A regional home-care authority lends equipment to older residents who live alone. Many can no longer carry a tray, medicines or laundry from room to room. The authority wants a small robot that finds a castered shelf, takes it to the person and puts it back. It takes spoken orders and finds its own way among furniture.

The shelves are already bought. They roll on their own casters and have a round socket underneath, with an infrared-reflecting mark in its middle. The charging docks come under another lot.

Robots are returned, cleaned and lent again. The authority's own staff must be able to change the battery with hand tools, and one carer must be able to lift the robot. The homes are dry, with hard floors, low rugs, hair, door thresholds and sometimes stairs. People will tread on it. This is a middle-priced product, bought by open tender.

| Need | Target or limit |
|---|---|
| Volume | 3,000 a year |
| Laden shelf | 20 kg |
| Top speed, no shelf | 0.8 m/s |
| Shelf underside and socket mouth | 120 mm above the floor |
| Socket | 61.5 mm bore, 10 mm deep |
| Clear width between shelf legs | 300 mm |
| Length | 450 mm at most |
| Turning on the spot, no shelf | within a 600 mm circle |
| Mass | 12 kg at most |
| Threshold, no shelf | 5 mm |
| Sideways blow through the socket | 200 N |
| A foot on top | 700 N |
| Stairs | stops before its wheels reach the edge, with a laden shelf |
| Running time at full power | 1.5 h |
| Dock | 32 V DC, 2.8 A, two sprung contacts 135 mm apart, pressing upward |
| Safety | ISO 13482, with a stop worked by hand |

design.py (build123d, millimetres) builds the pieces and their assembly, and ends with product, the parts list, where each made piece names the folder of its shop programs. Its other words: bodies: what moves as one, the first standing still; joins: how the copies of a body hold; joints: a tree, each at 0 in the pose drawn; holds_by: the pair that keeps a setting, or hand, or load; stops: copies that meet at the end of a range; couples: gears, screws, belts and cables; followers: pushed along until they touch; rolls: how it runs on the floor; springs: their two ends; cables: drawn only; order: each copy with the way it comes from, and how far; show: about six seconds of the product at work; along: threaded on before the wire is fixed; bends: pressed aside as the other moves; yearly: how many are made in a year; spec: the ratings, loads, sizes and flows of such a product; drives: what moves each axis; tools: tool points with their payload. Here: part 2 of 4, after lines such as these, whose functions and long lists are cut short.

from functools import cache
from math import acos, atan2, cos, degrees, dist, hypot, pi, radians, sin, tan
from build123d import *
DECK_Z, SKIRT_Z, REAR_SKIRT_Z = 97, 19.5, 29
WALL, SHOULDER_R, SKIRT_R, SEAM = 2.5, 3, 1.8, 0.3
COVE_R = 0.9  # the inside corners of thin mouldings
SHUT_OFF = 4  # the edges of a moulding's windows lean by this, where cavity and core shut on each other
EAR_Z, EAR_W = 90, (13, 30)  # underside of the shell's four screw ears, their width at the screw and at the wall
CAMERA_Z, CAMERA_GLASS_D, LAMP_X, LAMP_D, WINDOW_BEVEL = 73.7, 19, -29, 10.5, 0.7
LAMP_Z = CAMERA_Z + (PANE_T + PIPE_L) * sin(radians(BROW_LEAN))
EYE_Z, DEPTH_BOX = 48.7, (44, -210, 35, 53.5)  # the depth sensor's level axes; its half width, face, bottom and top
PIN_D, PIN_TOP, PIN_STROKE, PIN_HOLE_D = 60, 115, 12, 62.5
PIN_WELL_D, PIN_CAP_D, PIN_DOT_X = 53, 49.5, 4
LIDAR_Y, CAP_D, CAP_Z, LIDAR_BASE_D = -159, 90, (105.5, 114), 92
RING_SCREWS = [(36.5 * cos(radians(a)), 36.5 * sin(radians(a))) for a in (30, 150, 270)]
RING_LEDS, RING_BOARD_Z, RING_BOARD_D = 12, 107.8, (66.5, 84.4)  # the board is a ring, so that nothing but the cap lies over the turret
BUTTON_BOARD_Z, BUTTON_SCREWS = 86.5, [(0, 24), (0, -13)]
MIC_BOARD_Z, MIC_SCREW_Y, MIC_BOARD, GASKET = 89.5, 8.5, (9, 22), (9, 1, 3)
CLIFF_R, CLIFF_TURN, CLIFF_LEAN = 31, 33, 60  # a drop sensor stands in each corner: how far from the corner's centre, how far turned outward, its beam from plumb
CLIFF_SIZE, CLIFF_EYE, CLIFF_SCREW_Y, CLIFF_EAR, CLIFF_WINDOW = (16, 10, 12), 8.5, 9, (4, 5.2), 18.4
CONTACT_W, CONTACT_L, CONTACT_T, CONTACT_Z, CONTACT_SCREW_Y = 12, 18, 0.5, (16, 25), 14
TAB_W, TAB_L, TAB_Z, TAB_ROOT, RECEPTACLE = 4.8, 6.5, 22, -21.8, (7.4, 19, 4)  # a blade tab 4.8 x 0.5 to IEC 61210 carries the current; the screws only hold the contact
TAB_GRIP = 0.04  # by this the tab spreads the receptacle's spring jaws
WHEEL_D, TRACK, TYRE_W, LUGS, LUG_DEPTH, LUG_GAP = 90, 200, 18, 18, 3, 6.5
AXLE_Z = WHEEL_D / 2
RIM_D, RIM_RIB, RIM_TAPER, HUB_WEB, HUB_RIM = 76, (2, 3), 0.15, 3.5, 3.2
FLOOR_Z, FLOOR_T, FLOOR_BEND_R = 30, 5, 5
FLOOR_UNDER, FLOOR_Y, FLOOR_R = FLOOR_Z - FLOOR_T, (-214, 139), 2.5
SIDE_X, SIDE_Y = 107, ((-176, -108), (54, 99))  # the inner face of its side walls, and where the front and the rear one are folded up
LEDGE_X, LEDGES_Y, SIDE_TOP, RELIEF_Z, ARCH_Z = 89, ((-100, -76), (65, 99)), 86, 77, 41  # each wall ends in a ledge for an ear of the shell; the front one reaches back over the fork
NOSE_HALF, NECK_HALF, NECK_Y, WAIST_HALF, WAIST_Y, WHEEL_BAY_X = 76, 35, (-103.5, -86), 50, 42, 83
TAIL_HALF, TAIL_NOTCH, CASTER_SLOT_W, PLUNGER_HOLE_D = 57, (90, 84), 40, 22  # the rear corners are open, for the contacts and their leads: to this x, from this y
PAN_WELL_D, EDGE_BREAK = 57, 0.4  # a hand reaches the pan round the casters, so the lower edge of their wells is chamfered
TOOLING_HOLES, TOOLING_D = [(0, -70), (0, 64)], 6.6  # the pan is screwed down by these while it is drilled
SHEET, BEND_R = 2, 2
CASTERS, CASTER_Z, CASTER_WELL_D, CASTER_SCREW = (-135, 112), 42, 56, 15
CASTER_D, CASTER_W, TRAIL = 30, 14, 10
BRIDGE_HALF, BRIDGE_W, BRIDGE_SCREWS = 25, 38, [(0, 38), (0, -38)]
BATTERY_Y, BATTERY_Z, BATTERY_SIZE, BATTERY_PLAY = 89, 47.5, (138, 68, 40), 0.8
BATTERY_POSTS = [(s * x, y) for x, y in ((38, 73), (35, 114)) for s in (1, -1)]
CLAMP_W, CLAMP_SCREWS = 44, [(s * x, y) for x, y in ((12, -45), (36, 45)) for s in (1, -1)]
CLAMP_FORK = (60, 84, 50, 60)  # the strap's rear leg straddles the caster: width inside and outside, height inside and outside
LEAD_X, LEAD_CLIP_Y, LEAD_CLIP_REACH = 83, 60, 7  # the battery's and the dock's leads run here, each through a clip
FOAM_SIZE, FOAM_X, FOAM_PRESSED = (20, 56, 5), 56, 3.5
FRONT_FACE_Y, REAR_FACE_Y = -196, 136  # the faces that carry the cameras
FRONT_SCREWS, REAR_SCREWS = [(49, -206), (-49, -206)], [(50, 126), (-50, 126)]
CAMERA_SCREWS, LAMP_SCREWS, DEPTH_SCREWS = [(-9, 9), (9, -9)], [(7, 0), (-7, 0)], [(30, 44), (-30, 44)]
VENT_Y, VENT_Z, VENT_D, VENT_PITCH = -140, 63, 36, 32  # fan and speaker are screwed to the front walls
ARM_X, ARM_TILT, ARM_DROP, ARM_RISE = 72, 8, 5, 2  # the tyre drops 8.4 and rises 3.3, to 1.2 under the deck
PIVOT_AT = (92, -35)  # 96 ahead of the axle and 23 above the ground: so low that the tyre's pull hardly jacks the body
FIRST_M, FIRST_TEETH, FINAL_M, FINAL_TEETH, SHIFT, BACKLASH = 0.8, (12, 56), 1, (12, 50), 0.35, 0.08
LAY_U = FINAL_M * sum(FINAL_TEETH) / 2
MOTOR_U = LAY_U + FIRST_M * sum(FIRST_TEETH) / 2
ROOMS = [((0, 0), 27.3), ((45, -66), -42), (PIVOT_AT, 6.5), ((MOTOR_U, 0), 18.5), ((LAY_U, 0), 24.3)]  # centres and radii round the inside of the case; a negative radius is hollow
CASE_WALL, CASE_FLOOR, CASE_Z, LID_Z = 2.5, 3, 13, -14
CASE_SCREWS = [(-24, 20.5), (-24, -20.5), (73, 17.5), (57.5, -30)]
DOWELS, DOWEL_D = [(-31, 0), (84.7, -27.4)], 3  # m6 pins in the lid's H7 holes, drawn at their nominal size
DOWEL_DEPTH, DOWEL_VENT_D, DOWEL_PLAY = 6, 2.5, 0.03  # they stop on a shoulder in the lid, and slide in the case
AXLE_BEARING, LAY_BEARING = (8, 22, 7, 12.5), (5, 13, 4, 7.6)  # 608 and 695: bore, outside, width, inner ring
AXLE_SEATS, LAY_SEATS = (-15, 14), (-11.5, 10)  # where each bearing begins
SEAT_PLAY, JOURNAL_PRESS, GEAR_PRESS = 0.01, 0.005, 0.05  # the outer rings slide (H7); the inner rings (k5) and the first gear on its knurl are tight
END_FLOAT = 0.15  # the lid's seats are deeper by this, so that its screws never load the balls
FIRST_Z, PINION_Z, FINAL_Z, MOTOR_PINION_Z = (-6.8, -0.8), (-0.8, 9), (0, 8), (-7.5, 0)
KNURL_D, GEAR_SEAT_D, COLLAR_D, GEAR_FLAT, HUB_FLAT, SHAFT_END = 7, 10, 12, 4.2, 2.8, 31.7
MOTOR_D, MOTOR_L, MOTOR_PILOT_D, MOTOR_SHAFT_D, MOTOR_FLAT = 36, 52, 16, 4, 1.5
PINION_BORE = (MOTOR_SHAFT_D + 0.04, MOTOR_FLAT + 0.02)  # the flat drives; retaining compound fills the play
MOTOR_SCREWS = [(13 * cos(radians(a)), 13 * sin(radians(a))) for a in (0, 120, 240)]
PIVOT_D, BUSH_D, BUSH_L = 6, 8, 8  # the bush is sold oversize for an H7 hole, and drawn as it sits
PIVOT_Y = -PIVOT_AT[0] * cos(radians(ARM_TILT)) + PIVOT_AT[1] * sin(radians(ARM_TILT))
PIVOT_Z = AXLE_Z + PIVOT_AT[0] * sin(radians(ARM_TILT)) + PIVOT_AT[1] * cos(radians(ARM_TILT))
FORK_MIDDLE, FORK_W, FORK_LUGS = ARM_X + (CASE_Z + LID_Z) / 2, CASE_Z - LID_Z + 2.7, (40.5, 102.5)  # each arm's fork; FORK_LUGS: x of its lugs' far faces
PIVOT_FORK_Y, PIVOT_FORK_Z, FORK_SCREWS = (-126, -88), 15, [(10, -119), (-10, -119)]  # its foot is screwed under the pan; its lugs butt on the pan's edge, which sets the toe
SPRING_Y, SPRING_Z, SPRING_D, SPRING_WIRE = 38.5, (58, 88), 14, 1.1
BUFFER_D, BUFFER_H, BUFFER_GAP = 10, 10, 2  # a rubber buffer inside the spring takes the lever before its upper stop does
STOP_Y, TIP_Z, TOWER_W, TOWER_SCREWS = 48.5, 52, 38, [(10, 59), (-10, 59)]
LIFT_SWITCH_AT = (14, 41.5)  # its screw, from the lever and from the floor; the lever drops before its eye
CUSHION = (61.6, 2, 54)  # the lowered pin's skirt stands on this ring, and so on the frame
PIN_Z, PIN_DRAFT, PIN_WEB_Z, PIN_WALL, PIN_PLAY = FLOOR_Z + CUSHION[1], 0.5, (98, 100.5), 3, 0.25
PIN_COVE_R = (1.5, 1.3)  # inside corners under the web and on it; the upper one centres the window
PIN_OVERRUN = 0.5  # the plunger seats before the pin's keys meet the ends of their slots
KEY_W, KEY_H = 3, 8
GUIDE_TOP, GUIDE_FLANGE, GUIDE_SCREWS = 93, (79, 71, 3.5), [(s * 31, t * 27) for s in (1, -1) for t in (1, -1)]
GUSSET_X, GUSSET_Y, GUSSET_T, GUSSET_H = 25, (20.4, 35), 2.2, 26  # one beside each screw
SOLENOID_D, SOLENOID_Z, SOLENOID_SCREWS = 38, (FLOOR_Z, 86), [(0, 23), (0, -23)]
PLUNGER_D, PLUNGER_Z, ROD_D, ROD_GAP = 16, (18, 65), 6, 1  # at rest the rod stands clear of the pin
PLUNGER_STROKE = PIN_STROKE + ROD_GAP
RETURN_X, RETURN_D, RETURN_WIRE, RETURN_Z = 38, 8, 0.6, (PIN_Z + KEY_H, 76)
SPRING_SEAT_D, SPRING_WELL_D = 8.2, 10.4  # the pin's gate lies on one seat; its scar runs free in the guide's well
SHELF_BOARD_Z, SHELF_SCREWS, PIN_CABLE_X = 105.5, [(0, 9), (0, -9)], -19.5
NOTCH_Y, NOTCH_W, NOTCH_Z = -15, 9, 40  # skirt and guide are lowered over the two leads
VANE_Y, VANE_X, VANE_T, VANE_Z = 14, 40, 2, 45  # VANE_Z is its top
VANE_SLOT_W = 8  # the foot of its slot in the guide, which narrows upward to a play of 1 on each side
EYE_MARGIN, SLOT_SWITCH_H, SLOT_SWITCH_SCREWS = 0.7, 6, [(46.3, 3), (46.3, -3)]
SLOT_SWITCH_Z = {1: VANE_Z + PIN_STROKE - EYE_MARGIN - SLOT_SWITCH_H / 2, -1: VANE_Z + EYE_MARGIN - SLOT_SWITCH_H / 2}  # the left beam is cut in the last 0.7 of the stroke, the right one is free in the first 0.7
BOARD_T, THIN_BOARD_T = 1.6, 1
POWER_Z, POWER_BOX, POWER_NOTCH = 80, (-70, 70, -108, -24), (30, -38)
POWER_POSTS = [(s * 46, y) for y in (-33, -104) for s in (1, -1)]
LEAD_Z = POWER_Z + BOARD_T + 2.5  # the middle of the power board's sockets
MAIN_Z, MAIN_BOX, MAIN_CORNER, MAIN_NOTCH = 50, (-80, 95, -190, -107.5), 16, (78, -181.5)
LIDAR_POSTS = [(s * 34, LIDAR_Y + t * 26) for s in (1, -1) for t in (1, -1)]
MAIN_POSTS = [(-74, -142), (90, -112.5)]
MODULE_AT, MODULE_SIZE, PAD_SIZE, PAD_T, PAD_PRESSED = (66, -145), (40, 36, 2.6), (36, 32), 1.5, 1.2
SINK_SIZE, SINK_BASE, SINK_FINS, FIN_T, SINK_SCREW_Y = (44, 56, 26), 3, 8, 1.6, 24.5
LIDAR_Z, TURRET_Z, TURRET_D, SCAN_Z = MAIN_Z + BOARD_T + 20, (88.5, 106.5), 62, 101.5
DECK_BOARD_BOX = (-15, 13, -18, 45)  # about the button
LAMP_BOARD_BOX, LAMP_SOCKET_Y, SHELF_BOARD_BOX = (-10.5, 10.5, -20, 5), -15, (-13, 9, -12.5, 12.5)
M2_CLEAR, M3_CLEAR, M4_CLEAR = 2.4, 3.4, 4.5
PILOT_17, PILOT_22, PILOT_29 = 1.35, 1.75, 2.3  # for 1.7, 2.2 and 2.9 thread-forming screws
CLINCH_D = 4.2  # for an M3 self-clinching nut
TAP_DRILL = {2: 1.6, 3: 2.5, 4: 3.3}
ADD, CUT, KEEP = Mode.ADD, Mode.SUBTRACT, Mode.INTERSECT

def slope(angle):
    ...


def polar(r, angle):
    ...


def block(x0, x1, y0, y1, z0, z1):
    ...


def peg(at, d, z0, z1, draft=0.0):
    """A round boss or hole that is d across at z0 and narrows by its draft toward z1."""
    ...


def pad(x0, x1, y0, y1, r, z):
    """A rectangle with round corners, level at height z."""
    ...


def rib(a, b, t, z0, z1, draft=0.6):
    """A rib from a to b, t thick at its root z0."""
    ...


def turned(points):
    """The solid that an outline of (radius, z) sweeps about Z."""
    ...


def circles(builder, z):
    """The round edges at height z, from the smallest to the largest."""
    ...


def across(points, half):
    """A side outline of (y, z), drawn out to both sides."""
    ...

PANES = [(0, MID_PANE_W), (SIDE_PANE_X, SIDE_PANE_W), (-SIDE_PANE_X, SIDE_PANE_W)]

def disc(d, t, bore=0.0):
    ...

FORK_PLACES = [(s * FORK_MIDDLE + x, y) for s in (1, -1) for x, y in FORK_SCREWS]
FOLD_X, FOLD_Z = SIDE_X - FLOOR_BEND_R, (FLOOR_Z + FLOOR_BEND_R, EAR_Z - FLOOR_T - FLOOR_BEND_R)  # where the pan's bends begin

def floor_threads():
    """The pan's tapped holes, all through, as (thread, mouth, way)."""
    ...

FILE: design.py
def pan_side():
    """The pan's two left walls, each with its bend from the floor and its ledge."""
    (front, rear), (front_ledge, rear_ledge), (foot, knee) = SIDE_Y, LEDGES_Y, FOLD_Z
    slit = front_ledge[0] - FLOOR_T
    with BuildPart() as side:
        with BuildSketch(Plane.YZ.offset(SIDE_X)) as walls:
            Polygon(
                (front[0], foot), (front[1], foot), (front[1], ARCH_Z), (front_ledge[1], ARCH_Z), (front_ledge[1], knee), (front_ledge[0], knee), (front_ledge[0], RELIEF_Z),
                (slit - 1, RELIEF_Z), (slit - 1, SIDE_TOP), (front[0], SIDE_TOP), align=None,
            )
            Polygon((rear[0], foot), (rear[1], foot), (rear[1], knee), (rear_ledge[0], knee), (rear_ledge[0], RELIEF_Z), (rear[0], RELIEF_Z), align=None)
            fillet([v for v in walls.vertices() if v.Y in (ARCH_Z, RELIEF_Z, SIDE_TOP)], FLOOR_R)
            with Locations((VENT_Y, VENT_Z)):
                Circle(VENT_D / 2, mode=CUT)
        extrude(amount=FLOOR_T)
        for spans, z, way in ((SIDE_Y, foot, -1), (LEDGES_Y, knee, 1)):
            for y0, y1 in spans:
                with BuildSketch(Plane.XZ.offset(-y1)):
                    with Locations((FOLD_X, z)):
                        Circle(FLOOR_BEND_R + FLOOR_T)
                        Circle(FLOOR_BEND_R, mode=CUT)
                        Rectangle(20, 20, align=(Align.MIN, Align.MIN if way > 0 else Align.MAX), mode=KEEP)
                extrude(amount=y1 - y0)
        with BuildSketch(Plane.XY.offset(EAR_Z)) as ledges:
            for y0, y1 in LEDGES_Y:
                Polygon((LEDGE_X, y0), (FOLD_X, y0), (FOLD_X, y1), (LEDGE_X, y1), align=None)
            fillet(ledges.vertices().group_by(Axis.X)[0], FLOOR_R)
        extrude(amount=-FLOOR_T)
    return side.part


def floor_blank():
    """The pan as it is cut and folded, before it is drilled."""
    (nose, tail), (front, rear), lug = FLOOR_Y, SIDE_Y, FORK_LUGS[0] - 0.2
    half = [
        (NOSE_HALF, nose), (NOSE_HALF, front[0]), (FOLD_X, front[0]), (FOLD_X, front[1]), (lug, front[1]), (lug, NECK_Y[0]), (NECK_HALF, NECK_Y[0]), (NECK_HALF, NECK_Y[1]),
        (WAIST_HALF, NECK_Y[1]), (WAIST_HALF, WAIST_Y), (WHEEL_BAY_X, WAIST_Y), (WHEEL_BAY_X, rear[0]), (FOLD_X, rear[0]), (FOLD_X, rear[1]), (TAIL_NOTCH[0], rear[1]), TAIL_NOTCH,
        (TAIL_HALF, TAIL_NOTCH[1]), (TAIL_HALF, tail),
    ]
    with BuildPart() as pan:
        with BuildSketch(Plane.XY.offset(FLOOR_Z)) as floor:
            Polygon(*half, *((-x, y) for x, y in half[::-1]), align=None)
            fillet([v for v in floor.vertices() if abs(v.X) not in (FOLD_X, lug)], FLOOR_R)
            fillet([v for v in floor.vertices() if abs(v.X) == lug], 1)
            with Locations([(0, y) for y in CASTERS]):
                Circle(PAN_WELL_D / 2, mode=CUT)
            with Locations((0, tail)):
                Rectangle(CASTER_SLOT_W, 2 * (tail - CASTERS[1]), mode=CUT)
            Circle(PLUNGER_HOLE_D / 2, mode=CUT)
            with Locations(TOOLING_HOLES):
                Circle(TOOLING_D / 2, mode=CUT)
        extrude(amount=-FLOOR_T)
        side = pan_side()
        add([side, side.mirror(Plane.YZ)])
    return pan.part


def make_floor_plate():
    with BuildPart() as plate:
        add(floor_blank())
        add([Solid.make_cylinder(thread / 2, FLOOR_T, Plane(at, z_dir=way)) for thread, at, way in floor_threads()], mode=CUT)
        add([peg(at, M4_CLEAR, FLOOR_Z, FLOOR_UNDER) for at in FORK_PLACES], mode=CUT)
        add([peg((0, y), PAN_WELL_D + 2 * EDGE_BREAK, FLOOR_UNDER, FLOOR_UNDER + 1, 45) for y in CASTERS], mode=CUT)
    return plate.part


FORK_POSTS = [(s * (FORK_MIDDLE - POWER_POSTS[2][0]), POWER_POSTS[2][1]) for s in (1, -1)]  # the power board's front standoff stands on the inner lug; one fork serves both sides
FORK_RELIEF, FORK_RELIEF_D, FORK_POST_TAP = (MAIN_POSTS[1][0] - FORK_MIDDLE, MAIN_POSTS[1][1]), 4.5, 8  # room for the stud of the main board's standoff


def fork_outline():
    (toe, heel), half = PIVOT_FORK_Y, FORK_LUGS[1] - FORK_MIDDLE
    with BuildSketch() as outline:
        add(pad(-half, half, toe, heel, 2, 0))
        add(pad(-FORK_W / 2, FORK_W / 2, SIDE_Y[0][1] - 2, heel + 10, 2, 0), mode=CUT)
        fillet([v for v in outline.vertices() if abs(abs(v.X) - FORK_W / 2) < 0.01 and v.Y > heel - 1], 1)  # leads the arm in
    return outline.sketch.face()


def fork_compact():
    """The fork as it is pressed and sintered."""
    with BuildPart() as fork:
        extrude(Pos(0, 0, PIVOT_FORK_Z) * fork_outline(), amount=FLOOR_Z - PIVOT_FORK_Z, dir=(0, 0, 1))
        add(block(-50, 50, PIVOT_FORK_Y[0] - 1, SIDE_Y[0][1], FLOOR_UNDER, FLOOR_Z), mode=CUT)
        add(peg(FORK_RELIEF, FORK_RELIEF_D, PIVOT_FORK_Z, FLOOR_UNDER), mode=CUT)
    return fork.part


def make_pivot_fork():
    with BuildPart() as fork:
        add(fork_compact())
        add(Solid.make_cylinder(PIVOT_D / 2, 100, Plane((-50, PIVOT_Y, PIVOT_Z), z_dir=(1, 0, 0))), mode=CUT)  # both lugs are reamed in line
        add([peg(at, 4, PIVOT_FORK_Z, FLOOR_UNDER) for at in FORK_SCREWS], mode=CUT)
        add([peg(at, 3, FLOOR_Z, FLOOR_Z - FORK_POST_TAP) for at in FORK_POSTS] + [peg(at, TAP_DRILL[3], FLOOR_Z, PIVOT_FORK_Z) for at in FORK_POSTS], mode=CUT)
    return fork.part


def strip(line, width, t=SHEET, r=BEND_R):
    """Sheet folded along a middle line of (y, z) with square bends, centred on x."""
    points = [Vector(0, y, z) for y, z in line]
    ways = [(b - a).normalized() for a, b in zip(points, points[1:])]
    ups = [Vector(1, 0, 0).cross(w) for w in ways]
    out = [ups[0], *(a + b for a, b in zip(ups, ups[1:])), ups[-1]]
    left = [ups[k].dot(ways[k + 1]) > 0 for k in range(len(ways) - 1)]
    section = Face(Wire.make_polygon([p + o * (t / 2) for p, o in zip(points, out)] + [p - o * (t / 2) for p, o in zip(points, out)][::-1]))
    for radius, hand in ((r, 1), (r + t, -1)):
        corners = [p + o * (hand * (t if turn else -t) / 2) for p, o, turn in zip(points[1:], out[1:], left)]
        section = section.fillet_2d(radius, [v for v in section.vertices() if any((Vector(v) - c).length < 0.01 for c in corners)])
    return Solid.extrude(Pos(-width / 2, 0, 0) * section, (width, 0, 0))


def upright_holes(places, d, y):
    """Holes along y at places (x, z) through an upright at y."""
    return [Solid.make_cylinder(d / 2, 8, Plane((x, y - 4, z), z_dir=(0, 1, 0))) for x, z in places]


def foot_holes(places, d, z=FLOOR_Z):
    return [peg(at, d, z - 1, z + SHEET + 1) for at in places]


FOOT, HALF_SHEET = FLOOR_Z + SHEET / 2, SHEET / 2
CASTER_HOLES = [(s * CASTER_SCREW, t * CASTER_SCREW) for s in (1, -1) for t in (1, -1)]
BRIDGE_LINE = [(-46, FOOT), (-BRIDGE_HALF, FOOT), (-BRIDGE_HALF, CASTER_Z + HALF_SHEET), (BRIDGE_HALF, CASTER_Z + HALF_SHEET), (BRIDGE_HALF, FOOT), (46, FOOT)]


def make_caster_bridge():
    with BuildPart() as bridge:
        add(strip(BRIDGE_LINE, BRIDGE_W))
        add(foot_holes(BRIDGE_SCREWS, M4_CLEAR) + foot_holes(CASTER_HOLES, CLINCH_D, CASTER_Z), mode=CUT)
    return bridge.part


CRADLE_END = BATTERY_SIZE[0] / 2 + BATTERY_PLAY + HALF_SHEET
CRADLE_LINE = [(-CRADLE_END, 60), (-CRADLE_END, CASTER_Z + HALF_SHEET), (CRADLE_END, CASTER_Z + HALF_SHEET), (CRADLE_END, 60)]


def make_battery_cradle():
    """Carries the battery on top and the rear caster underneath. Its own x is the robot's y."""
    with BuildPart() as cradle:
        add(strip(CRADLE_LINE, BATTERY_SIZE[1] - 4))
        extrude(pad(0, CASTERS[1] - BATTERY_Y + CASTER_SCREW + 6, -22, 22, 4, CASTER_Z), amount=SHEET)
        add(foot_holes([(y - BATTERY_Y, x) for x, y in BATTERY_POSTS], M3_CLEAR, CASTER_Z), mode=CUT)
        add(foot_holes([(CASTERS[1] - BATTERY_Y + x, y) for x, y in CASTER_HOLES], CLINCH_D, CASTER_Z), mode=CUT)
    return cradle.part


CLAMP_LEG, CLAMP_Z = BATTERY_SIZE[1] / 2 + BATTERY_PLAY + HALF_SHEET, BATTERY_Z + BATTERY_SIZE[2] + FOAM_PRESSED
CLAMP_LINE = [(-50, FOOT), (-CLAMP_LEG, FOOT), (-CLAMP_LEG, CLAMP_Z + HALF_SHEET), (CLAMP_LEG, CLAMP_Z + HALF_SHEET), (CLAMP_LEG, FOOT), (50, FOOT)]


def make_battery_strap():
    gap, wide, crotch, hip = CLAMP_FORK
    with BuildPart() as strap:
        add(strip(CLAMP_LINE, wide))
        with BuildSketch(Plane.XZ.offset(-60)):
            with Locations([(s * (CLAMP_W / 2 + 20), hip + 30) for s in (1, -1)]):
                RectangleRounded(40, 60, 3)
            with Locations((0, crotch - 20)):
                RectangleRounded(gap, 40, 3)
        extrude(amount=60, mode=CUT)
        add([block(s * CLAMP_W / 2, s * wide, -60, 0, 0, DECK_Z) for s in (1, -1)], mode=CUT)
        add(foot_holes(CLAMP_SCREWS, M3_CLEAR), mode=CUT)
    return strap.part


def make_foam_pad():
    with BuildPart() as foam:
        with BuildSketch():
            RectangleRounded(*FOAM_SIZE[:2], 2)
        extrude(amount=FOAM_SIZE[2])
    return foam.part


CARRIER_TOP, DEPTH_CABLE_X = 87.5, 20
FRONT_LINE = [(-212, FOOT), (FRONT_FACE_Y + HALF_SHEET, FOOT), (FRONT_FACE_Y + HALF_SHEET, CARRIER_TOP)]
REAR_LINE = [(118, FOOT), (REAR_FACE_Y - HALF_SHEET, FOOT), (REAR_FACE_Y - HALF_SHEET, CARRIER_TOP)]


def make_front_carrier():
    y = FRONT_FACE_Y + HALF_SHEET
    with BuildPart() as carrier:
        add(strip(FRONT_LINE, 116))
        with BuildSketch(Plane.XZ.offset(-y)):
            with Locations([(s * 51, 76) for s in (1, -1)]):
                RectangleRounded(20, 44, 3)
            with Locations((0, CAMERA_Z - 4)):  # the camera's cable passes here
                RectangleRounded(12, 10, 2)
            with Locations((DEPTH_CABLE_X, 58.5)):  # and the depth sensor's here
                RectangleRounded(10, 7, 2)
        extrude(amount=SHEET, both=True, mode=CUT)
        add(foot_holes(FRONT_SCREWS, M3_CLEAR) + upright_holes(DEPTH_SCREWS, M3_CLEAR, y), mode=CUT)
        add(upright_holes([(x, CAMERA_Z + z) for x, z in CAMERA_SCREWS] + [(LAMP_X + x, LAMP_Z + z) for x, z in LAMP_SCREWS], 2, y), mode=CUT)
    return carrier.part


def make_rear_carrier():
    y = REAR_FACE_Y - HALF_SHEET
    with BuildPart() as carrier:
        add(strip(REAR_LINE, 112))
        with BuildSketch(Plane.XZ.offset(-y)):
            with Locations((0, FLOOR_Z)):  # straddles the battery strap's feet
                RectangleRounded(CLAMP_FORK[1] + 4, 20, 2)
            with Locations([(s * 40, 76) for s in (1, -1)]):
                RectangleRounded(50, 48, 3)
            with Locations((0, CAMERA_Z - 4)):
                RectangleRounded(12, 10, 2)
        extrude(amount=20, both=True, mode=CUT)
        add(foot_holes(REAR_SCREWS, M3_CLEAR) + upright_holes([(-x, CAMERA_Z + z) for x, z in CAMERA_SCREWS], 2, y), mode=CUT)
    return carrier.part


CONTACT_LEG, CONTACT_EAR, CONTACT_HOLE_D, CONTACT_BEND_R, TAB_HOLE = (CONTACT_L - CONTACT_T) / 2, CONTACT_SCREW_Y + 4, 3.2, 1, (1.4, 3.2)  # the tab's detent hole, and how far from its root
PAD_Z, EARS_Z, CRANK_Y = CONTACT_Z[0] + CONTACT_T / 2, CONTACT_Z[1] + CONTACT_T / 2, -CONTACT_EAR - 1.25
CONTACT_LINE = [(TAB_ROOT - TAB_L, TAB_Z), (CRANK_Y, TAB_Z), (CRANK_Y, EARS_Z), (-CONTACT_LEG, EARS_Z), (-CONTACT_LEG, PAD_Z), (CONTACT_LEG, PAD_Z), (CONTACT_LEG, EARS_Z), (CONTACT_EAR, EARS_Z)]


def beside_tab(side):
    """What is cut away on one side of the tab, with its lead-in."""
    tip, half = TAB_ROOT - TAB_L, TAB_W / 2
    return [(side * x, y) for x, y in ((CONTACT_W, TAB_ROOT), (half, TAB_ROOT), (half, tip + 0.8), (half - 1.6, tip - 0.8), (CONTACT_W, tip - 0.8))]


def make_charging_contact():
    with BuildPart() as contact:
        add(strip(CONTACT_LINE, CONTACT_W, CONTACT_T, CONTACT_BEND_R))
        add(foot_holes([(0, s * CONTACT_SCREW_Y) for s in (1, -1)], CONTACT_HOLE_D, CONTACT_Z[1]), mode=CUT)
        with BuildSketch(Plane.XY.offset(TAB_Z)):
            Polygon(*beside_tab(1), align=None)
            mirror(about=Plane.YZ)
            with Locations((0, TAB_ROOT - TAB_HOLE[1])):
                Circle(TAB_HOLE[0] / 2)
        extrude(amount=1, both=True, mode=CUT)
    return contact.part


# ---------------------------------------------------------------- wheel arms

def teeth(module, count, shift, phase=0.0):
    """The outline of a 20 degree involute gear; with no phase a tooth lies on +x."""
    involute = lambda a: tan(a) - a
    pitch, press = module * count / 2, radians(20)
    base, tip, root = pitch * cos(press), pitch + module * (1 + shift), pitch - module * (1.25 - shift)
    half = lambda r: degrees((module * (pi / 2 + 2 * shift * tan(press)) - BACKLASH) / (2 * pitch) + involute(press) - involute(acos(min(base / r, 1))))
    start = max(base, root + 0.25 * module)
    middle, foot = (start + tip) / 2, half(start) + degrees(0.12 * module / root)
    edges = []
    for k in range(count):
        at = lambda r, a: Vector(*polar(r, phase + 360 * k / count + a))
        edges += [
            Edge.make_line(at(root, -foot), at(start, -half(start))),
            Edge.make_three_point_arc(at(start, -half(start)), at(middle, -half(middle)), at(tip, -half(tip))),
            Edge.make_three_point_arc(at(tip, -half(tip)), at(tip, 0), at(tip, half(tip))),
            Edge.make_three_point_arc(at(tip, half(tip)), at(middle, half(middle)), at(start, half(start))),
            Edge.make_line(at(start, half(start)), at(root, foot)),
            Edge.make_three_point_arc(at(root, foot), at(root, 180 / count), at(root, 360 / count - foot)),
        ]
    return Face(Wire(edges))


def d_section(d, flat, z0, z1, draft=0.0):
    """A round with one flat, which faces +y; its draft opens it toward z0."""
    more = (z1 - z0) * slope(draft)
    return peg((0, 0), d + 2 * more, z0, z1, draft) - across([(flat + more, z0), (d, z0), (d, z1), (flat, z1)], d)


def case_outline(grow, z):
    """Tangent lines and arcs round the gear rooms and the pivot."""
    rounds = [(centre, r + grow) for centre, r in ROOMS]
    pairs = list(zip(rounds, rounds[1:] + rounds[:1]))
    turns = [degrees(atan2(b[1] - a[1], b[0] - a[0]) - acos((ra - rb) / dist(a, b))) for (a, ra), (b, rb) in pairs]
    on = lambda centre, r, angle: Vector(*centre, z) + Vector(*polar(r, angle))
    edges = []
    for (a, b), come, go in zip(pairs, turns, turns[1:] + turns[:1]):
        sweep = (go - come) % 360 - 360 * (b[1] < 0)
        edges += [Edge.make_line(on(*a, come), on(*b, come)), Edge.make_three_point_arc(on(*b, come), on(*b, come + sweep / 2), on(*b, go))]
    return Face(Wire(edges))


def case_form(grow, z0, z1, draft):
    return Solid.make_loft([case_outline(grow, z0).outer_wire(), case_outline(grow - abs(z1 - z0) * slope(draft), z1).outer_wire()], ruled=True)


def case_blank(back, stock=0.0):
    """What both halves of the gear case share, as cast: wall, floor, and the bosses of screws, dowels and pivot."""
    way = back / abs(back)
    face, floor = -way * stock, back - way * CASE_FLOOR
    with BuildPart() as blank:
        add(case_form(CASE_WALL + stock * slope(1.5), face, back, 1.5))
        add([peg(at, 8 + 2 * stock * slope(1.5), face, back, 1.5) for at in CASE_SCREWS])
        add(peg(DOWELS[0], 7 + 2 * stock * slope(1.5), face, back, 1.5))
        room = case_form(slope(3), -way, floor, 3)
        add(room.fillet(1, [e for e in room.edges() if abs(e.center().Z - floor) < 0.01]), mode=CUT)
        add([peg(PIVOT_AT, 15.6, floor, face, 3), peg(DOWELS[1], 7.8, floor, face, 3)])
    return blank.part


def gear_case_casting(stock=0.0):
    top = AXLE_SEATS[1] + AXLE_BEARING[2] + CASE_WALL
    with BuildPart() as casting:
        add(case_blank(CASE_Z, stock))
        add([peg((0, 0), 28.6, CASE_Z - 1, top, 1.5), peg((LAY_U, 0), 18.6, CASE_Z - 1, LAY_SEATS[1] + LAY_BEARING[2] + CASE_WALL, 3)])
    return casting.part


def gear_lid_casting(stock=0.0):
    floor = LID_Z + CASE_FLOOR
    with BuildPart() as casting:
        add(case_blank(LID_Z, stock))
        add([peg((0, 0), 28.6, floor - 1, AXLE_SEATS[0] + AXLE_BEARING[2], 4), peg((LAY_U, 0), 18.6, floor - 1, LAY_SEATS[0] + LAY_BEARING[2], 4)])
        add(peg((0, 0), 28.6, LID_Z + 1, AXLE_SEATS[0] - 3, 3))
    return casting.part


def seat(at, d, mouth, floor):
    """The bored seat of a bearing d across, with a lead-in at its mouth."""
    way, r = 1 if floor > mouth else -1, (d + SEAT_PLAY) / 2
    return Pos(*at) * turned([(0, mouth), (r + 0.4, mouth), (r, mouth + way * 0.4), (r, floor), (0, floor)])


AXLE_RELIEF_D, LAY_RELIEF_D = 19, 10  # the shoulders touch the outer rings only


@cache
def make_right_gear_case():
    floor, lay_floor = CASE_Z - CASE_FLOOR, LAY_SEATS[1] + LAY_BEARING[2]
    with BuildPart() as case:
        add(gear_case_casting())
        add([seat((0, 0), AXLE_BEARING[1], floor, AXLE_SEATS[1] + AXLE_BEARING[2]), seat((LAY_U, 0), LAY_BEARING[1], floor, lay_floor)], mode=CUT)
        add([peg((0, 0), AXLE_RELIEF_D, floor, 30), peg((LAY_U, 0), LAY_RELIEF_D, floor, lay_floor + 0.5), peg(PIVOT_AT, BUSH_D, 0, CASE_Z)], mode=CUT)
        add([peg(at, 3, 0, CASE_Z) for at in CASE_SCREWS] + [peg(at, DOWEL_D + DOWEL_PLAY, 0, CASE_Z) for at in DOWELS], mode=CUT)
        add([peg(at, DOWEL_D + 0.6, 0, 0.5, 45) for at in DOWELS], mode=CUT)
    return case.part


@cache
def make_right_gear_lid():
    with BuildPart() as lid:
        add(gear_lid_casting())
        add([seat(at, size[1], seats[0] + size[2], seats[0] - END_FLOAT) for at, size, seats in (((0, 0), AXLE_BEARING, AXLE_SEATS), ((LAY_U, 0), LAY_BEARING, LAY_SEATS))], mode=CUT)
        add([peg((0, 0), AXLE_RELIEF_D, -9, AXLE_SEATS[0] - 0.8), peg((LAY_U, 0), LAY_RELIEF_D, -9, LAY_SEATS[0] - 0.5), peg(PIVOT_AT, BUSH_D, 0, LID_Z)], mode=CUT)
        add([peg(at, M3_CLEAR, 0, LID_Z) for at in CASE_SCREWS] + [peg(at, DOWEL_VENT_D, 0, LID_Z) for at in DOWELS], mode=CUT)
        add([peg(at, DOWEL_D, 0, -DOWEL_DEPTH) for at in DOWELS], mode=CUT)
        add([peg(at, DOWEL_D + 0.6, 0, -0.5, 45) for at in DOWELS], mode=CUT)
        add([peg((MOTOR_U, 0), MOTOR_PILOT_D, -9, LID_Z)] + [peg((MOTOR_U + u, v), M3_CLEAR, -9, LID_Z) for u, v in MOTOR_SCREWS], mode=CUT)
    return lid.part


def mirrored(piece):
    with BuildPart() as image:
        add(piece)
        mirror(about=Plane.XZ, mode=Mode.REPLACE)
    return image.part


def make_left_gear_case():
    return mirrored(make_right_gear_case())


def make_left_gear_lid():
    return mirrored(make_right_gear_lid())


def make_motor_pinion():
    with BuildPart() as pinion:
        extrude(Pos(0, 0, MOTOR_PINION_Z[0]) * teeth(FIRST_M, FIRST_TEETH[0], SHIFT, 180 / FIRST_TEETH[0]), amount=MOTOR_PINION_Z[1] - MOTOR_PINION_Z[0], dir=(0, 0, 1))
        add(d_section(*PINION_BORE, *MOTOR_PINION_Z), mode=CUT)
    return pinion.part


def make_first_gear():
    z0, z1 = FIRST_Z
    with BuildPart() as gear:
        extrude(Pos(0, 0, z0) * teeth(FIRST_M, FIRST_TEETH[1], -SHIFT), amount=z1 - z0, dir=(0, 0, 1))
        for face, way in ((z0, 1), (z1, -1)):  # cored to a middle web
            add(turned([(6, face), (19, face), (18.7, face + way * 1.8), (6.3, face + way * 1.8)]), mode=CUT)
        add(peg((0, 0), KNURL_D - GEAR_PRESS, z0, z1), mode=CUT)
    return gear.part


def make_final_gear():
    z0, z1 = FINAL_Z
    with BuildPart() as gear:
        extrude(Pos(0, 0, z0) * teeth(FINAL_M, FINAL_TEETH[1], -SHIFT, 180 / FINAL_TEETH[1]), amount=z1 - z0, dir=(0, 0, 1))
        add(d_section(GEAR_SEAT_D, GEAR_FLAT, z0, z1), mode=CUT)
    return gear.part


SPACER_L = FINAL_Z[0] - AXLE_SEATS[0] - AXLE_BEARING[2]
GEAR_SEAT_Z = FINAL_Z[0] - SPACER_L + 0.2  # the bearing is pressed home on the spacer, which shuts the gear against the collar


def make_gear_spacer():
    return disc(COLLAR_D, SPACER_L, GEAR_SEAT_D)


LAY_JOURNAL, AXLE_JOURNAL = LAY_BEARING[0] + JOURNAL_PRESS, AXLE_BEARING[0] + JOURNAL_PRESS
LAY_PROFILE = [  # (diameter, z) from the motor's side
    (4.4, LAY_SEATS[0]), (LAY_JOURNAL, LAY_SEATS[0] + 0.3), (LAY_JOURNAL, LAY_SEATS[0] + LAY_BEARING[2]), (KNURL_D - 0.4, LAY_SEATS[0] + LAY_BEARING[2]),
    (KNURL_D, LAY_SEATS[0] + LAY_BEARING[2] + 0.2), (KNURL_D, PINION_Z[0]), (FINAL_M * (FINAL_TEETH[0] + 2 + 2 * SHIFT), PINION_Z[0]),
    (FINAL_M * (FINAL_TEETH[0] + 2 + 2 * SHIFT), PINION_Z[1]), (KNURL_D, PINION_Z[1]), (KNURL_D, LAY_SEATS[1]), (LAY_JOURNAL, LAY_SEATS[1]),
    (LAY_JOURNAL, LAY_SEATS[1] + LAY_BEARING[2] - 0.3), (4.4, LAY_SEATS[1] + LAY_BEARING[2]),
]
SHAFT_PROFILE = [
    (7.2, AXLE_SEATS[0]), (AXLE_JOURNAL, AXLE_SEATS[0] + 0.4), (AXLE_JOURNAL, GEAR_SEAT_Z), (GEAR_SEAT_D - 0.65, GEAR_SEAT_Z),
    (GEAR_SEAT_D - 0.05, GEAR_SEAT_Z + 0.3), (GEAR_SEAT_D - 0.05, FINAL_Z[1]), (COLLAR_D, FINAL_Z[1]), (COLLAR_D, AXLE_SEATS[1]), (AXLE_JOURNAL, AXLE_SEATS[1]),
    (AXLE_JOURNAL, SHAFT_END - 0.4), (7.2, SHAFT_END),
]
SHAFT_FLATS = [(GEAR_FLAT - 0.05, GEAR_SEAT_Z, FINAL_Z[1]), (HUB_FLAT, AXLE_SEATS[1] + AXLE_BEARING[2] - 0.2, SHAFT_END)]  # y, from z, to z
SHAFT_TAP, SHAFT_DRILL = 8, 10.5


def round_bar(profile):
    return turned([(0, profile[0][1]), *((d / 2, z) for d, z in profile), (0, profile[-1][1])])


def make_lay_shaft():
    with BuildPart() as shaft:
        add(round_bar([p for p in LAY_PROFILE if p[0] <= KNURL_D]))
        extrude(Pos(0, 0, PINION_Z[0]) * teeth(FINAL_M, FINAL_TEETH[0], SHIFT), amount=PINION_Z[1] - PINION_Z[0], dir=(0, 0, 1))
    return shaft.part


def make_wheel_shaft():
    with BuildPart() as shaft:
        add(round_bar(SHAFT_PROFILE))
        add([block(-7, 7, y, 7, z0, z1) for y, z0, z1 in SHAFT_FLATS], mode=CUT)
        add([peg((0, 0), 3, SHAFT_END, SHAFT_END - SHAFT_TAP), peg((0, 0), 2.5, SHAFT_END, SHAFT_END - SHAFT_DRILL)], mode=CUT)
    return shaft.part


WHEEL_Z = TRACK / 2 - ARM_X  # the wheel's middle, along its arm's z
HUB_Z = (AXLE_SEATS[1] + AXLE_BEARING[2] - WHEEL_Z, 6.5)


def make_wheel_hub():
    rim, half, key, (foot, top), web = RIM_D / 2, TYRE_W / 2, RIM_RIB[1] / 2, HUB_Z, HUB_WEB / 2
    with BuildPart() as hub:
        add(turned([
            (0, foot), (6.1, foot), (6.7, foot + 1), (6.95, -web), (14.9, -web), (15.2, -8), (17.2, -8), (17.5, -web),  # the lip shields the bearing from hair
            (rim - HUB_RIM - 0.4, -web), (rim - HUB_RIM, -half), (rim - RIM_TAPER, -half), (rim, -key), (rim + RIM_RIB[0], -key), (rim + RIM_RIB[0], key), (rim, key), (rim - RIM_TAPER, half),
            (rim - HUB_RIM, half), (rim - HUB_RIM - 0.4, web), (6.95, web), (6.7, top), (0, top),
        ]))
        add([rib(polar(6, a), polar(rim - 1, a), 2.6, 1, top - 0.5, 2.5) for a in range(0, 360, 60)])
        add([d_section(AXLE_JOURNAL, HUB_FLAT, foot, top - WALL, 0.55), peg((0, 0), M3_CLEAR, 0, top)], mode=CUT)
    return hub.part


def on_arm(u, v):
    """The robot's (y, z) of a place on the right arm."""
    c, s = cos(radians(ARM_TILT)), sin(radians(ARM_TILT))
    return -u * c + v * s, AXLE_Z + u * s + v * c


LEVER_HOLES = [on_arm(*at) for at in CASE_SCREWS[:2]]


def make_spring_lever():
    """Takes the spring on its tang and runs between the stops. Its own x and y are the robot's y and z."""
    (top_y, top_z), (low_y, low_z) = LEVER_HOLES
    tang, seat_z, tip = SPRING_D / 2 - SPRING_WIRE - 0.4, SPRING_Z[0], STOP_Y + SHEET + 1.5
    crown = SPRING_Z[1] - BUFFER_H - BUFFER_GAP
    with BuildPart() as lever:
        with BuildSketch() as outline:
            Polygon(
                (low_y - 4.5, low_z - 4.5), (low_y + 4.5, low_z - 4.5), (STOP_Y - 4, TIP_Z), (tip, TIP_Z), (tip, seat_z), (SPRING_Y + tang, seat_z),
                (SPRING_Y + 3, crown), (SPRING_Y - 3, crown), (SPRING_Y - tang, seat_z), (top_y + 4, seat_z), (top_y + 4, top_z + 4.5),
                (top_y - 5, top_z + 4.5), (low_y - 4.5, AXLE_Z), align=None,
            )
            fillet([v for v in outline.vertices() if v.Y < low_z or top_z + 4 < v.Y < crown - 1], 3)
            fillet([v for v in outline.vertices() if abs(v.Y - crown) < 0.01], 1.5)
            with Locations(LEVER_HOLES):
                Circle(M3_CLEAR / 2, mode=CUT)
        extrude(amount=SHEET)
    return lever.part


TOWER_LINE = [(SPRING_Y - SPRING_D / 2 - 1, SPRING_Z[1] + HALF_SHEET), (STOP_Y + HALF_SHEET, SPRING_Z[1] + HALF_SHEET), (STOP_Y + HALF_SHEET, FOOT), (66, FOOT)]

def make_spring_tower():
    """Seats the spring under its top flange; the two ends of its slot are the arm's stops."""
    swung = lambda z, angle: PIVOT_Z + (z - PIVOT_Z) / cos(radians(angle)) + (STOP_Y + SHEET - PIVOT_Y) * slope(angle)
    y, low, high = STOP_Y + HALF_SHEET, swung(TIP_Z, -ARM_DROP), swung(SPRING_Z[0], ARM_RISE)
    with BuildPart() as post:
        add(strip(TOWER_LINE, TOWER_W))
        with BuildSketch(Plane.XZ.offset(-y)):  # narrow at the top, so that the pin guide lifts out past it
            with Locations([(s * (SPRING_D / 2 + 15), SPRING_Z[1] - 4) for s in (1, -1)]):
                RectangleRounded(20, 30, 3)
        extrude(amount=25, both=True, mode=CUT)
        add(block(-2, 2, y - 3, y + 3, low, high), mode=CUT)
        add(foot_holes(TOWER_SCREWS, M4_CLEAR) + foot_holes([(0, SPRING_Y)], M3_CLEAR, SPRING_Z[1]), mode=CUT)
        add(upright_holes([(s * LIFT_SWITCH_AT[0], LIFT_SWITCH_AT[1]) for s in (1, -1)], CLINCH_D, y), mode=CUT)
    return post.part


PIVOT_GRIP, PIVOT_SHANK = FORK_LUGS[1] - FORK_LUGS[0] + 0.3, PIVOT_D - 0.06
PIVOT_GROOVE = (5, -PIVOT_GRIP, -PIVOT_GRIP - 0.75)  # for a DIN 6799 clip of size 5
PIVOT_PROFILE = [(PIVOT_SHANK - 1, -PIVOT_GRIP - 3), (PIVOT_SHANK, -PIVOT_GRIP - 2.3), (PIVOT_SHANK, 0), (9.5, 0), (9.5, 1.5), (8.5, 2)]


def make_pivot_pin():
    d, z0, z1 = PIVOT_GROOVE
    with BuildPart() as pin:
        add(round_bar(PIVOT_PROFILE))
        add(turned([(d / 2, z0), (d, z0), (d, z1), (d / 2, z1)]), mode=CUT)
    return pin.part


def make_wheel_spring():
    return disc(SPRING_D, SPRING_Z[1] - SPRING_Z[0], SPRING_D - 2 * SPRING_WIRE)


# ---------------------------------------------------------------- docking unit

def pin_r(z):
    return PIN_D / 2 + (PIN_TOP - z) * slope(PIN_DRAFT)


def guide_r(z):
    """The guide's bore has the pin's taper; the play is least at the top of the stroke."""
    return pin_r(z - PIN_STROKE) + PIN_PLAY


def lead_notches():
    """Open below, so that no plug has to pass them."""
    return [rib((s * 16, NOTCH_Y), (s * 42, NOTCH_Y), NOTCH_W, FLOOR_Z - 1, NOTCH_Z, 3) for s in (1, -1)]


def make_docking_pin():
    (under, web), seat = PIN_WEB_Z, RETURN_Z[0]
    ears = [(s * RETURN_X, 0) for s in (1, -1)]
    with BuildPart() as pin:
        add(turned([
            (pin_r(PIN_Z), PIN_Z), (pin_r(PIN_TOP), PIN_TOP), (PIN_WELL_D / 2, PIN_TOP), (PIN_WELL_D / 2 - 0.2, web), (0, web), (0, under),
            (pin_r(under) - PIN_WALL, under), (pin_r(PIN_Z) - PIN_WALL + 0.3, PIN_Z),
        ]))
        fillet(pin.edges().group_by(Axis.Z)[-1], 0.5)
        for z, r in zip(PIN_WEB_Z, PIN_COVE_R):
            fillet(circles(pin, z), r)
        # Keys with the springs' seats, vanes, notches, bosses and cable hole
        add([rib((s * (PIN_D / 2 - 0.5), 0), (s * (RETURN_X - 3), 0), KEY_W, PIN_Z, seat, PIN_DRAFT) for s in (1, -1)])
        add([peg(at, SPRING_SEAT_D, PIN_Z, seat, 1) for at in ears] + [peg(at, RETURN_D - 2 * RETURN_WIRE - 0.6, seat, seat + 4, 6) for at in ears])
        add([peg(at, 3.8, PIN_Z, seat + 2, 3) for at in ears], mode=CUT)
        add([rib((s * 26, VANE_Y), (s * VANE_X, VANE_Y), VANE_T, PIN_Z, VANE_Z, PIN_DRAFT) for s in (1, -1)])
        add(lead_notches(), mode=CUT)
        add([peg(at, 4.8, web - 0.2, SHELF_BOARD_Z, 1) for at in SHELF_SCREWS])
        add([peg(at, PILOT_22, SHELF_BOARD_Z, web - 1.1, 0.6) for at in SHELF_SCREWS] + [peg((PIN_CABLE_X, 0), 7, under, web)], mode=CUT)
    return pin.part


def make_pin_window():
    r, web, top = PIN_CAP_D / 2, PIN_WEB_Z[1], PIN_TOP - 0.5
    with BuildPart() as window:
        add(turned([(0, top), (r, top), (r + 0.15, web), (r - 1.45, web), (r - 1.6, top - 1.8), (0, top - 1.8)]))
        fillet(window.edges().group_by(Axis.Z)[-1], 0.5)
        fillet(circles(window, top - 1.8), COVE_R)
        with BuildSketch(Plane.XY.offset(top)):  # polished spots over the emitter and the receiver
            with Locations([(s * PIN_DOT_X, 0) for s in (1, -1)]):
                Circle(2)
        extrude(amount=-0.2, mode=CUT)
    return window.part


def guide_slots():
    """What the guide's core forms beside the bore: the springs' wells, the slots of keys and vanes, and the leads' notches."""
    low, rise = FLOOR_Z - 1, PIN_STROKE + PIN_OVERRUN
    return lead_notches() + [room for s in (1, -1) for room in (
        peg((s * RETURN_X, 0), SPRING_WELL_D, low, RETURN_Z[1], PIN_DRAFT + 0.1),
        rib((s * (PIN_D / 2 - 3), 0), (s * RETURN_X, 0), KEY_W + 0.9, low, RETURN_Z[0] + rise, PIN_DRAFT),
        rib((s * 22, VANE_Y), (s * (VANE_X + 1.5), VANE_Y), VANE_SLOT_W, low, VANE_Z + rise + 1, SHUT_OFF),
    )]


def make_pin_guide():
    low, top = guide_r(FLOOR_Z), guide_r(GUIDE_TOP)
    posts = [((s * x, VANE_Y + y), z) for s, z in SLOT_SWITCH_Z.items() for x, y in SLOT_SWITCH_SCREWS]
    (root, toe), sole = GUSSET_Y, FLOOR_Z + GUIDE_FLANGE[2] - 1
    with BuildPart() as guide:
        with BuildSketch(Plane.XY.offset(FLOOR_Z)):
            RectangleRounded(*GUIDE_FLANGE[:2], 8)
            with Locations((0, 6)):
                RectangleRounded(100, 30, 4)
            with Locations(GUIDE_SCREWS):
                Circle(M4_CLEAR / 2, mode=CUT)
        extrude(amount=GUIDE_FLANGE[2])
        add(turned([(0, FLOOR_Z), (low + WALL + 0.3, FLOOR_Z), (top + WALL, GUIDE_TOP), (0, GUIDE_TOP)]))
        slant = across([(-toe, sole), (toe, sole), (root, FLOOR_Z + GUSSET_H), (-root, FLOOR_Z + GUSSET_H)], GUSSET_X + GUSSET_T)
        add([rib((s * GUSSET_X, t * root), (s * GUSSET_X, t * toe), GUSSET_T, sole, FLOOR_Z + GUSSET_H, PIN_DRAFT + 0.1) & slant for s in (1, -1) for t in (1, -1)])
        add([peg((s * RETURN_X, 0), RETURN_D + 6.6, FLOOR_Z, RETURN_Z[1] + WALL, PIN_DRAFT + 0.1) for s in (1, -1)])
        add([peg(at, 4.8, FLOOR_Z + 1, z, 0.6) for at, z in posts])
        add([peg(at, PILOT_22, z, z - 6, 0.6) for at, z in posts], mode=CUT)
        add(turned([(0, FLOOR_Z), (low + 0.6, FLOOR_Z), (guide_r(FLOOR_Z + 1), FLOOR_Z + 1), (top, GUIDE_TOP), (0, GUIDE_TOP)]), mode=CUT)
        add(guide_slots(), mode=CUT)
    return guide.part


def make_pin_cushion():
    return disc(*CUSHION)


def make_return_spring():
    return disc(RETURN_D, RETURN_Z[1] - RETURN_Z[0], RETURN_D - 2 * RETURN_WIRE)


# ---------------------------------------------------------------- boards and cooling

def bare_board(outline, t, holes):
    with BuildPart() as board:
        extrude(outline, amount=t, dir=(0, 0, 1))
        add([peg(at, d, 0, t) for at, d in holes], mode=CUT)
    return board.part


def make_power_board():
    half, y = POWER_NOTCH
    with BuildSketch() as outline:
        add(pad(*POWER_BOX, 2, 0))
        with Locations((0, y + 15)):
            RectangleRounded(2 * half, 30, 2, mode=CUT)
    return bare_board(outline.sketch, BOARD_T, [(at, 3.2) for at in POWER_POSTS])


SINK_SCREWS = [(MODULE_AT[0], MODULE_AT[1] + s * SINK_SCREW_Y) for s in (1, -1)]


def make_main_board():
    x0, x1, y0, y1 = MAIN_BOX
    with BuildSketch() as outline:
        Polygon((x0, y1), (x0, y0 + MAIN_CORNER), (x0 + MAIN_CORNER, y0), (MAIN_NOTCH[0] - 5, y0), MAIN_NOTCH, (x1, MAIN_NOTCH[1]), (x1, y1), align=None)
        fillet(outline.vertices(), 2)
    return bare_board(outline.sketch, BOARD_T, [(at, 3.2) for at in LIDAR_POSTS + MAIN_POSTS + SINK_SCREWS])


def make_deck_board():
    return bare_board(pad(*DECK_BOARD_BOX, 2, 0), BOARD_T, [(at, M2_CLEAR) for at in BUTTON_SCREWS])


def make_microphone_board():
    w, end = MIC_BOARD
    with BuildSketch() as outline:
        Circle(w / 2)
        Rectangle(w, end, align=(Align.CENTER, Align.MIN))
    return bare_board(outline.sketch, THIN_BOARD_T, [((0, MIC_SCREW_Y), M2_CLEAR), ((0, 0), 0.5)])


def make_microphone_gasket():
    return disc(*GASKET)


def make_ring_board():
    with BuildSketch() as outline:
        Circle(RING_BOARD_D[1] / 2)
        Circle(RING_BOARD_D[0] / 2, mode=CUT)
    return bare_board(outline.sketch, THIN_BOARD_T, [(at, 2.1) for at in RING_SCREWS])


def make_lamp_board():
    return bare_board(pad(*LAMP_BOARD_BOX, 1.5, 0), BOARD_T, [(at, 2.2) for at in LAMP_SCREWS])


def make_shelf_sensor_board():
    return bare_board(pad(*SHELF_BOARD_BOX, 2, 0), THIN_BOARD_T, [(at, M2_CLEAR) for at in SHELF_SCREWS])


def sink_section():
    """(y, z) round the heat sink's extruded profile: a base on two feet, and fins."""
    half, high, under = SINK_SIZE[1] / 2, SINK_SIZE[2], MODULE_SIZE[2] + PAD_PRESSED
    foot, top, reach = 2 * SINK_SCREW_Y - half, under + SINK_BASE, MODULE_SIZE[1] / 2 + 2
    fins = [reach - k * (2 * reach - FIN_T) / (SINK_FINS - 1) for k in range(SINK_FINS)]
    return [(-half, top), (-half, 0), (-foot, 0), (-foot, under), (foot, under), (foot, 0), (half, 0), (half, top), *(p for y in fins for p in ((y, top), (y, high), (y - FIN_T, high), (y - FIN_T, top)))]


def make_heat_sink():
    with BuildPart() as sink:
        with BuildSketch(Plane.YZ):
            Polygon(*sink_section(), align=None)
        extrude(amount=SINK_SIZE[0] / 2, both=True)
        add([peg((0, s * SINK_SCREW_Y), 3, 0, 10) for s in (1, -1)], mode=CUT)
    return sink.part


def make_thermal_pad():
    with BuildPart() as sheet:
        with BuildSketch():
            RectangleRounded(*PAD_SIZE, 2)
        extrude(amount=PAD_T)
    return sheet.part


# ---------------------------------------------------------------- bought units

def make_motor():
    """Mounting face at z = 0, encoder cap at the tail."""
    r = MOTOR_D / 2
    with BuildPart() as motor:
        add(turned([(2.05, 2), (MOTOR_PILOT_D / 2 - 0.4, 2), (MOTOR_PILOT_D / 2 - 0.02, 1.6), (MOTOR_PILOT_D / 2 - 0.02, 0), (r, 0), (r, 10 - MOTOR_L), (r - 0.5, 10 - MOTOR_L),
                    (r - 0.5, 1 - MOTOR_L), (r - 1.5, -MOTOR_L), (0, -MOTOR_L), (0, -46.2), (2.05, -46.2), (2.05, -39), (9.3, -39), (9.3, -8), (2.05, -8)]))
        add(block(r - 3, r + 2, -5, 5, 2 - MOTOR_L, 24 - MOTOR_L))
        add([peg(at, 3, 0, -6) for at in MOTOR_SCREWS], mode=CUT)
    return motor.part


def make_motor_rotor():
    with BuildPart() as rotor:
        add([peg((0, 0), MOTOR_SHAFT_D, -46, MOTOR_PINION_Z[1] - LID_Z), peg((0, 0), 18, -38, -9)])
        add(block(-3, 3, MOTOR_FLAT, 3, MOTOR_PINION_Z[0] - LID_Z, 20), mode=CUT)
    return rotor.part


def bearing_ring(size, inner):
    bore, outside, width, ring = size
    return disc(ring, width, bore) if inner else disc(outside, width, ring + 0.2)


def make_pivot_bush():
    return turned([(PIVOT_D / 2, 1), (6, 1), (6, 0), (BUSH_D / 2, 0), (BUSH_D / 2, 1.5 - BUSH_L), (BUSH_D / 2 - 0.3, 1 - BUSH_L), (PIVOT_D / 2, 1 - BUSH_L)])


def make_caster_plate():
    with BuildPart() as plate:
        with BuildSketch(Plane.XY.offset(CASTER_Z)):
            RectangleRounded(40, 38, 4)
            with Locations(CASTER_HOLES):
                Circle(M3_CLEAR / 2, mode=CUT)
        extrude(amount=-2)
        add(turned([(0, CASTER_Z - 2), (13, CASTER_Z - 2), (13, 36.5), (4, 36.5), (4, 33.3), (6, 33.3), (6, 31.5), (0, 31.5)]))
    return plate.part


def make_caster_fork():
    gap, axle = CASTER_W / 2 + 0.4, CASTER_D / 2
    with BuildPart() as fork:
        add(peg((0, 0), 26, 33.4, 36.45))
        with BuildSketch(Plane.YZ.offset(gap), Plane.YZ.offset(-gap - 2)):
            Polygon((-8, 34), (TRAIL - 4.5, axle - 2), (TRAIL + 5, axle), (8.5, 34), align=None)
            with Locations((TRAIL, axle)):
                Circle(5)
        extrude(amount=2)
        add(Solid.make_cylinder(2, 2 * gap + 6, Plane((-gap - 3, TRAIL, axle), z_dir=(1, 0, 0))))
        add(peg((0, 0), 8.1, 33, 37), mode=CUT)
    return fork.part


def make_caster_wheel():
    with BuildPart() as wheel:
        Cylinder(CASTER_D / 2, CASTER_W)
        fillet(wheel.edges().filter_by(GeomType.CIRCLE), 2.5)
        Hole(2.05)
    return wheel.part


def make_solenoid():
    """Its base is screwed flat on the frame, which takes its heat."""
    low, top = SOLENOID_Z
    with BuildPart() as solenoid:
        with BuildSketch(Plane.XY.offset(low)):
            SlotCenterToCenter(2 * SOLENOID_SCREWS[0][1], 7, rotation=90)
            with Locations(SOLENOID_SCREWS):
                Circle(M3_CLEAR / 2, mode=CUT)
        extrude(amount=2)
        add(peg((0, 0), SOLENOID_D, low, top))
        add([peg((0, 0), PLUNGER_D + 0.2, low, PLUNGER_Z[1] + PLUNGER_STROKE), peg((0, 0), ROD_D + 0.2, low, top)], mode=CUT)
    return solenoid.part


def make_solenoid_plunger():
    """A ring on the rod rests on the solenoid's top; the rod ends flat, with a round edge."""
    (tail, nose), rest, tip, r = PLUNGER_Z, SOLENOID_Z[1], PIN_WEB_Z[0] - ROD_GAP, ROD_D / 2
    with BuildPart() as plunger:
        add(turned([(0, tail), (PLUNGER_D / 2, tail), (PLUNGER_D / 2, nose), (r, nose), (r, rest), (r + 2, rest), (r + 2, rest + 1), (r, rest + 1), (r, tip), (0, tip)]))
        fillet(plunger.edges().group_by(Axis.Z)[-1], 1)
    return plunger.part


def make_lidar():
    with BuildPart() as lidar:
        with BuildSketch(Plane.XY.offset(LIDAR_Z)):
            for x, y in LIDAR_POSTS[:2]:
                SlotCenterToCenter(2 * hypot(x, y - LIDAR_Y), 9, rotation=degrees(atan2(y - LIDAR_Y, x)))
            with Locations([(x, y - LIDAR_Y) for x, y in LIDAR_POSTS]):
                Circle(M3_CLEAR / 2, mode=CUT)
        extrude(amount=2)
        add([peg((0, 0), TURRET_D + 2, LIDAR_Z, TURRET_Z[0] - 0.5), block(-35, -28, -5, 5, 77, 82)])
        add(peg((0, 0), 20.1, 80, TURRET_Z[0]), mode=CUT)
    return lidar.part


def make_lidar_rotor():
    with BuildPart() as rotor:
        add([peg((0, 0), TURRET_D, *TURRET_Z), peg((0, 0), 20, 80.05, TURRET_Z[0])])
        fillet(rotor.edges().group_by(Axis.Z)[-1], 1)
        with BuildSketch(Plane.XZ.offset(-TURRET_D / 2)):  # laser and receiver
            with Locations((-9, SCAN_Z), (9, SCAN_Z)):
                Circle(3.5)
        extrude(amount=5, mode=CUT)
    return rotor.part


def make_camera():
    with BuildPart() as camera:
        with BuildSketch():
            RectangleRounded(24, 24, 2)
            with Locations(CAMERA_SCREWS):
                Circle(1.1, mode=CUT)
        extrude(amount=3)
        add(turned([(0, 3), (7, 3), (7, 6), (6, 6), (6, 10.5), (4, 10.5), (3.5, 9.8), (0, 10.3)]))
        add(block(-4.5, 4.5, -6, -2, -1.5, 0))
    return camera.part


def make_depth_sensor():
    """An emitter, the camera and an emitter look level through the three sloping panes; they see the floor from 120 ahead."""
    half, face, low, top = DEPTH_BOX
    with BuildPart() as sensor:
        add(block(-half, half, face, FRONT_FACE_Y, low, top))
        with BuildSketch(Plane.XZ.offset(-face)):
            with Locations([(x, EYE_Z) for x, _ in PANES]):
                Circle(3.5)
        extrude(amount=-0.5, mode=CUT)
        add([Solid.make_cylinder(1.5, 8, Plane((x, FRONT_FACE_Y, z), z_dir=(0, -1, 0))) for x, z in DEPTH_SCREWS], mode=CUT)
    return sensor.part


def make_drop_sensor():
    """It measures the range to the floor along a beam that leans ahead."""
    w, deep, high = CLIFF_SIZE
    with BuildPart() as sensor:
        add([block(-w / 2, w / 2, -deep / 2, deep / 2, 0, high), block(-3, 3, deep / 2, CLIFF_SCREW_Y + 3, *CLIFF_EAR)])
        add(peg((0, CLIFF_SCREW_Y), M2_CLEAR, *CLIFF_EAR), mode=CUT)
        add([Solid.make_cylinder(1.25, 5, Plane((x, -deep / 2, CLIFF_EYE), z_dir=(0, -slope(CLIFF_LEAN), -1)).offset(-2)) for x in (-2, 2)], mode=CUT)  # emitter and receiver
    return sensor.part


def make_tab_receptacle():
    """Its mouth lies at the origin, its lead leaves toward -y."""
    (w, long, high), jaw = RECEPTACLE, (CONTACT_T - TAB_GRIP) / 2
    with BuildPart() as receptacle:
        with BuildSketch(Plane.XZ):
            RectangleRounded(w, high, 1)
        extrude(amount=long)
        add(block(-TAB_W / 2, TAB_W / 2, 0, -TAB_L - 0.5, -jaw, jaw), mode=CUT)
    return receptacle.part


def make_optical_switch():
    with BuildPart() as switch:
        add(block(-3.5, 3.5, -4, 11, 0, 6))
        add([peg((0, 0), 3.2, 0, 6), Solid.make_cylinder(1.5, 0.5, Plane((0, 11, 3), z_dir=(0, -1, 0)))], mode=CUT)  # screw hole and eye
    return switch.part


def make_slot_switch():
    """Its beam crosses the slot at half its height."""
    screw_x = SLOT_SWITCH_SCREWS[0][0]
    with BuildPart() as switch:
        add([block(VANE_X - 5.5, screw_x - 2.8, -5.5, 5.5, 0, SLOT_SWITCH_H), block(VANE_X, screw_x + 2.7, -5.5, 5.5, 0, 2)])
        add([block(VANE_X - 6, VANE_X + 1, -2, 2, 0, SLOT_SWITCH_H), *(peg(at, M2_CLEAR, 0, 2) for at in SLOT_SWITCH_SCREWS)], mode=CUT)
    return switch.part


def make_buffer():
    with BuildPart() as buffer:
        add(peg((0, 0), BUFFER_D, 0, -BUFFER_H))
        fillet(buffer.edges().group_by(Axis.Z)[0], 1)
        add(peg((0, 0), 3, 0, -5), mode=CUT)
    return buffer.part


def make_lead_clip():
    """The screw's hole lies at the origin, the loop toward -x."""
    loop = Plane((-LEAD_CLIP_REACH, -4, LEAD_Z - POWER_Z), z_dir=(0, 1, 0))
    with BuildPart() as clip:
        add([block(-LEAD_CLIP_REACH, 4, -4, 4, 0, 2), Solid.make_cylinder(3.4, 8, loop)])
        add([peg((0, 0), M3_CLEAR, 0, 2), Solid.make_cylinder(2.2, 8, loop)], mode=CUT)
    return clip.part
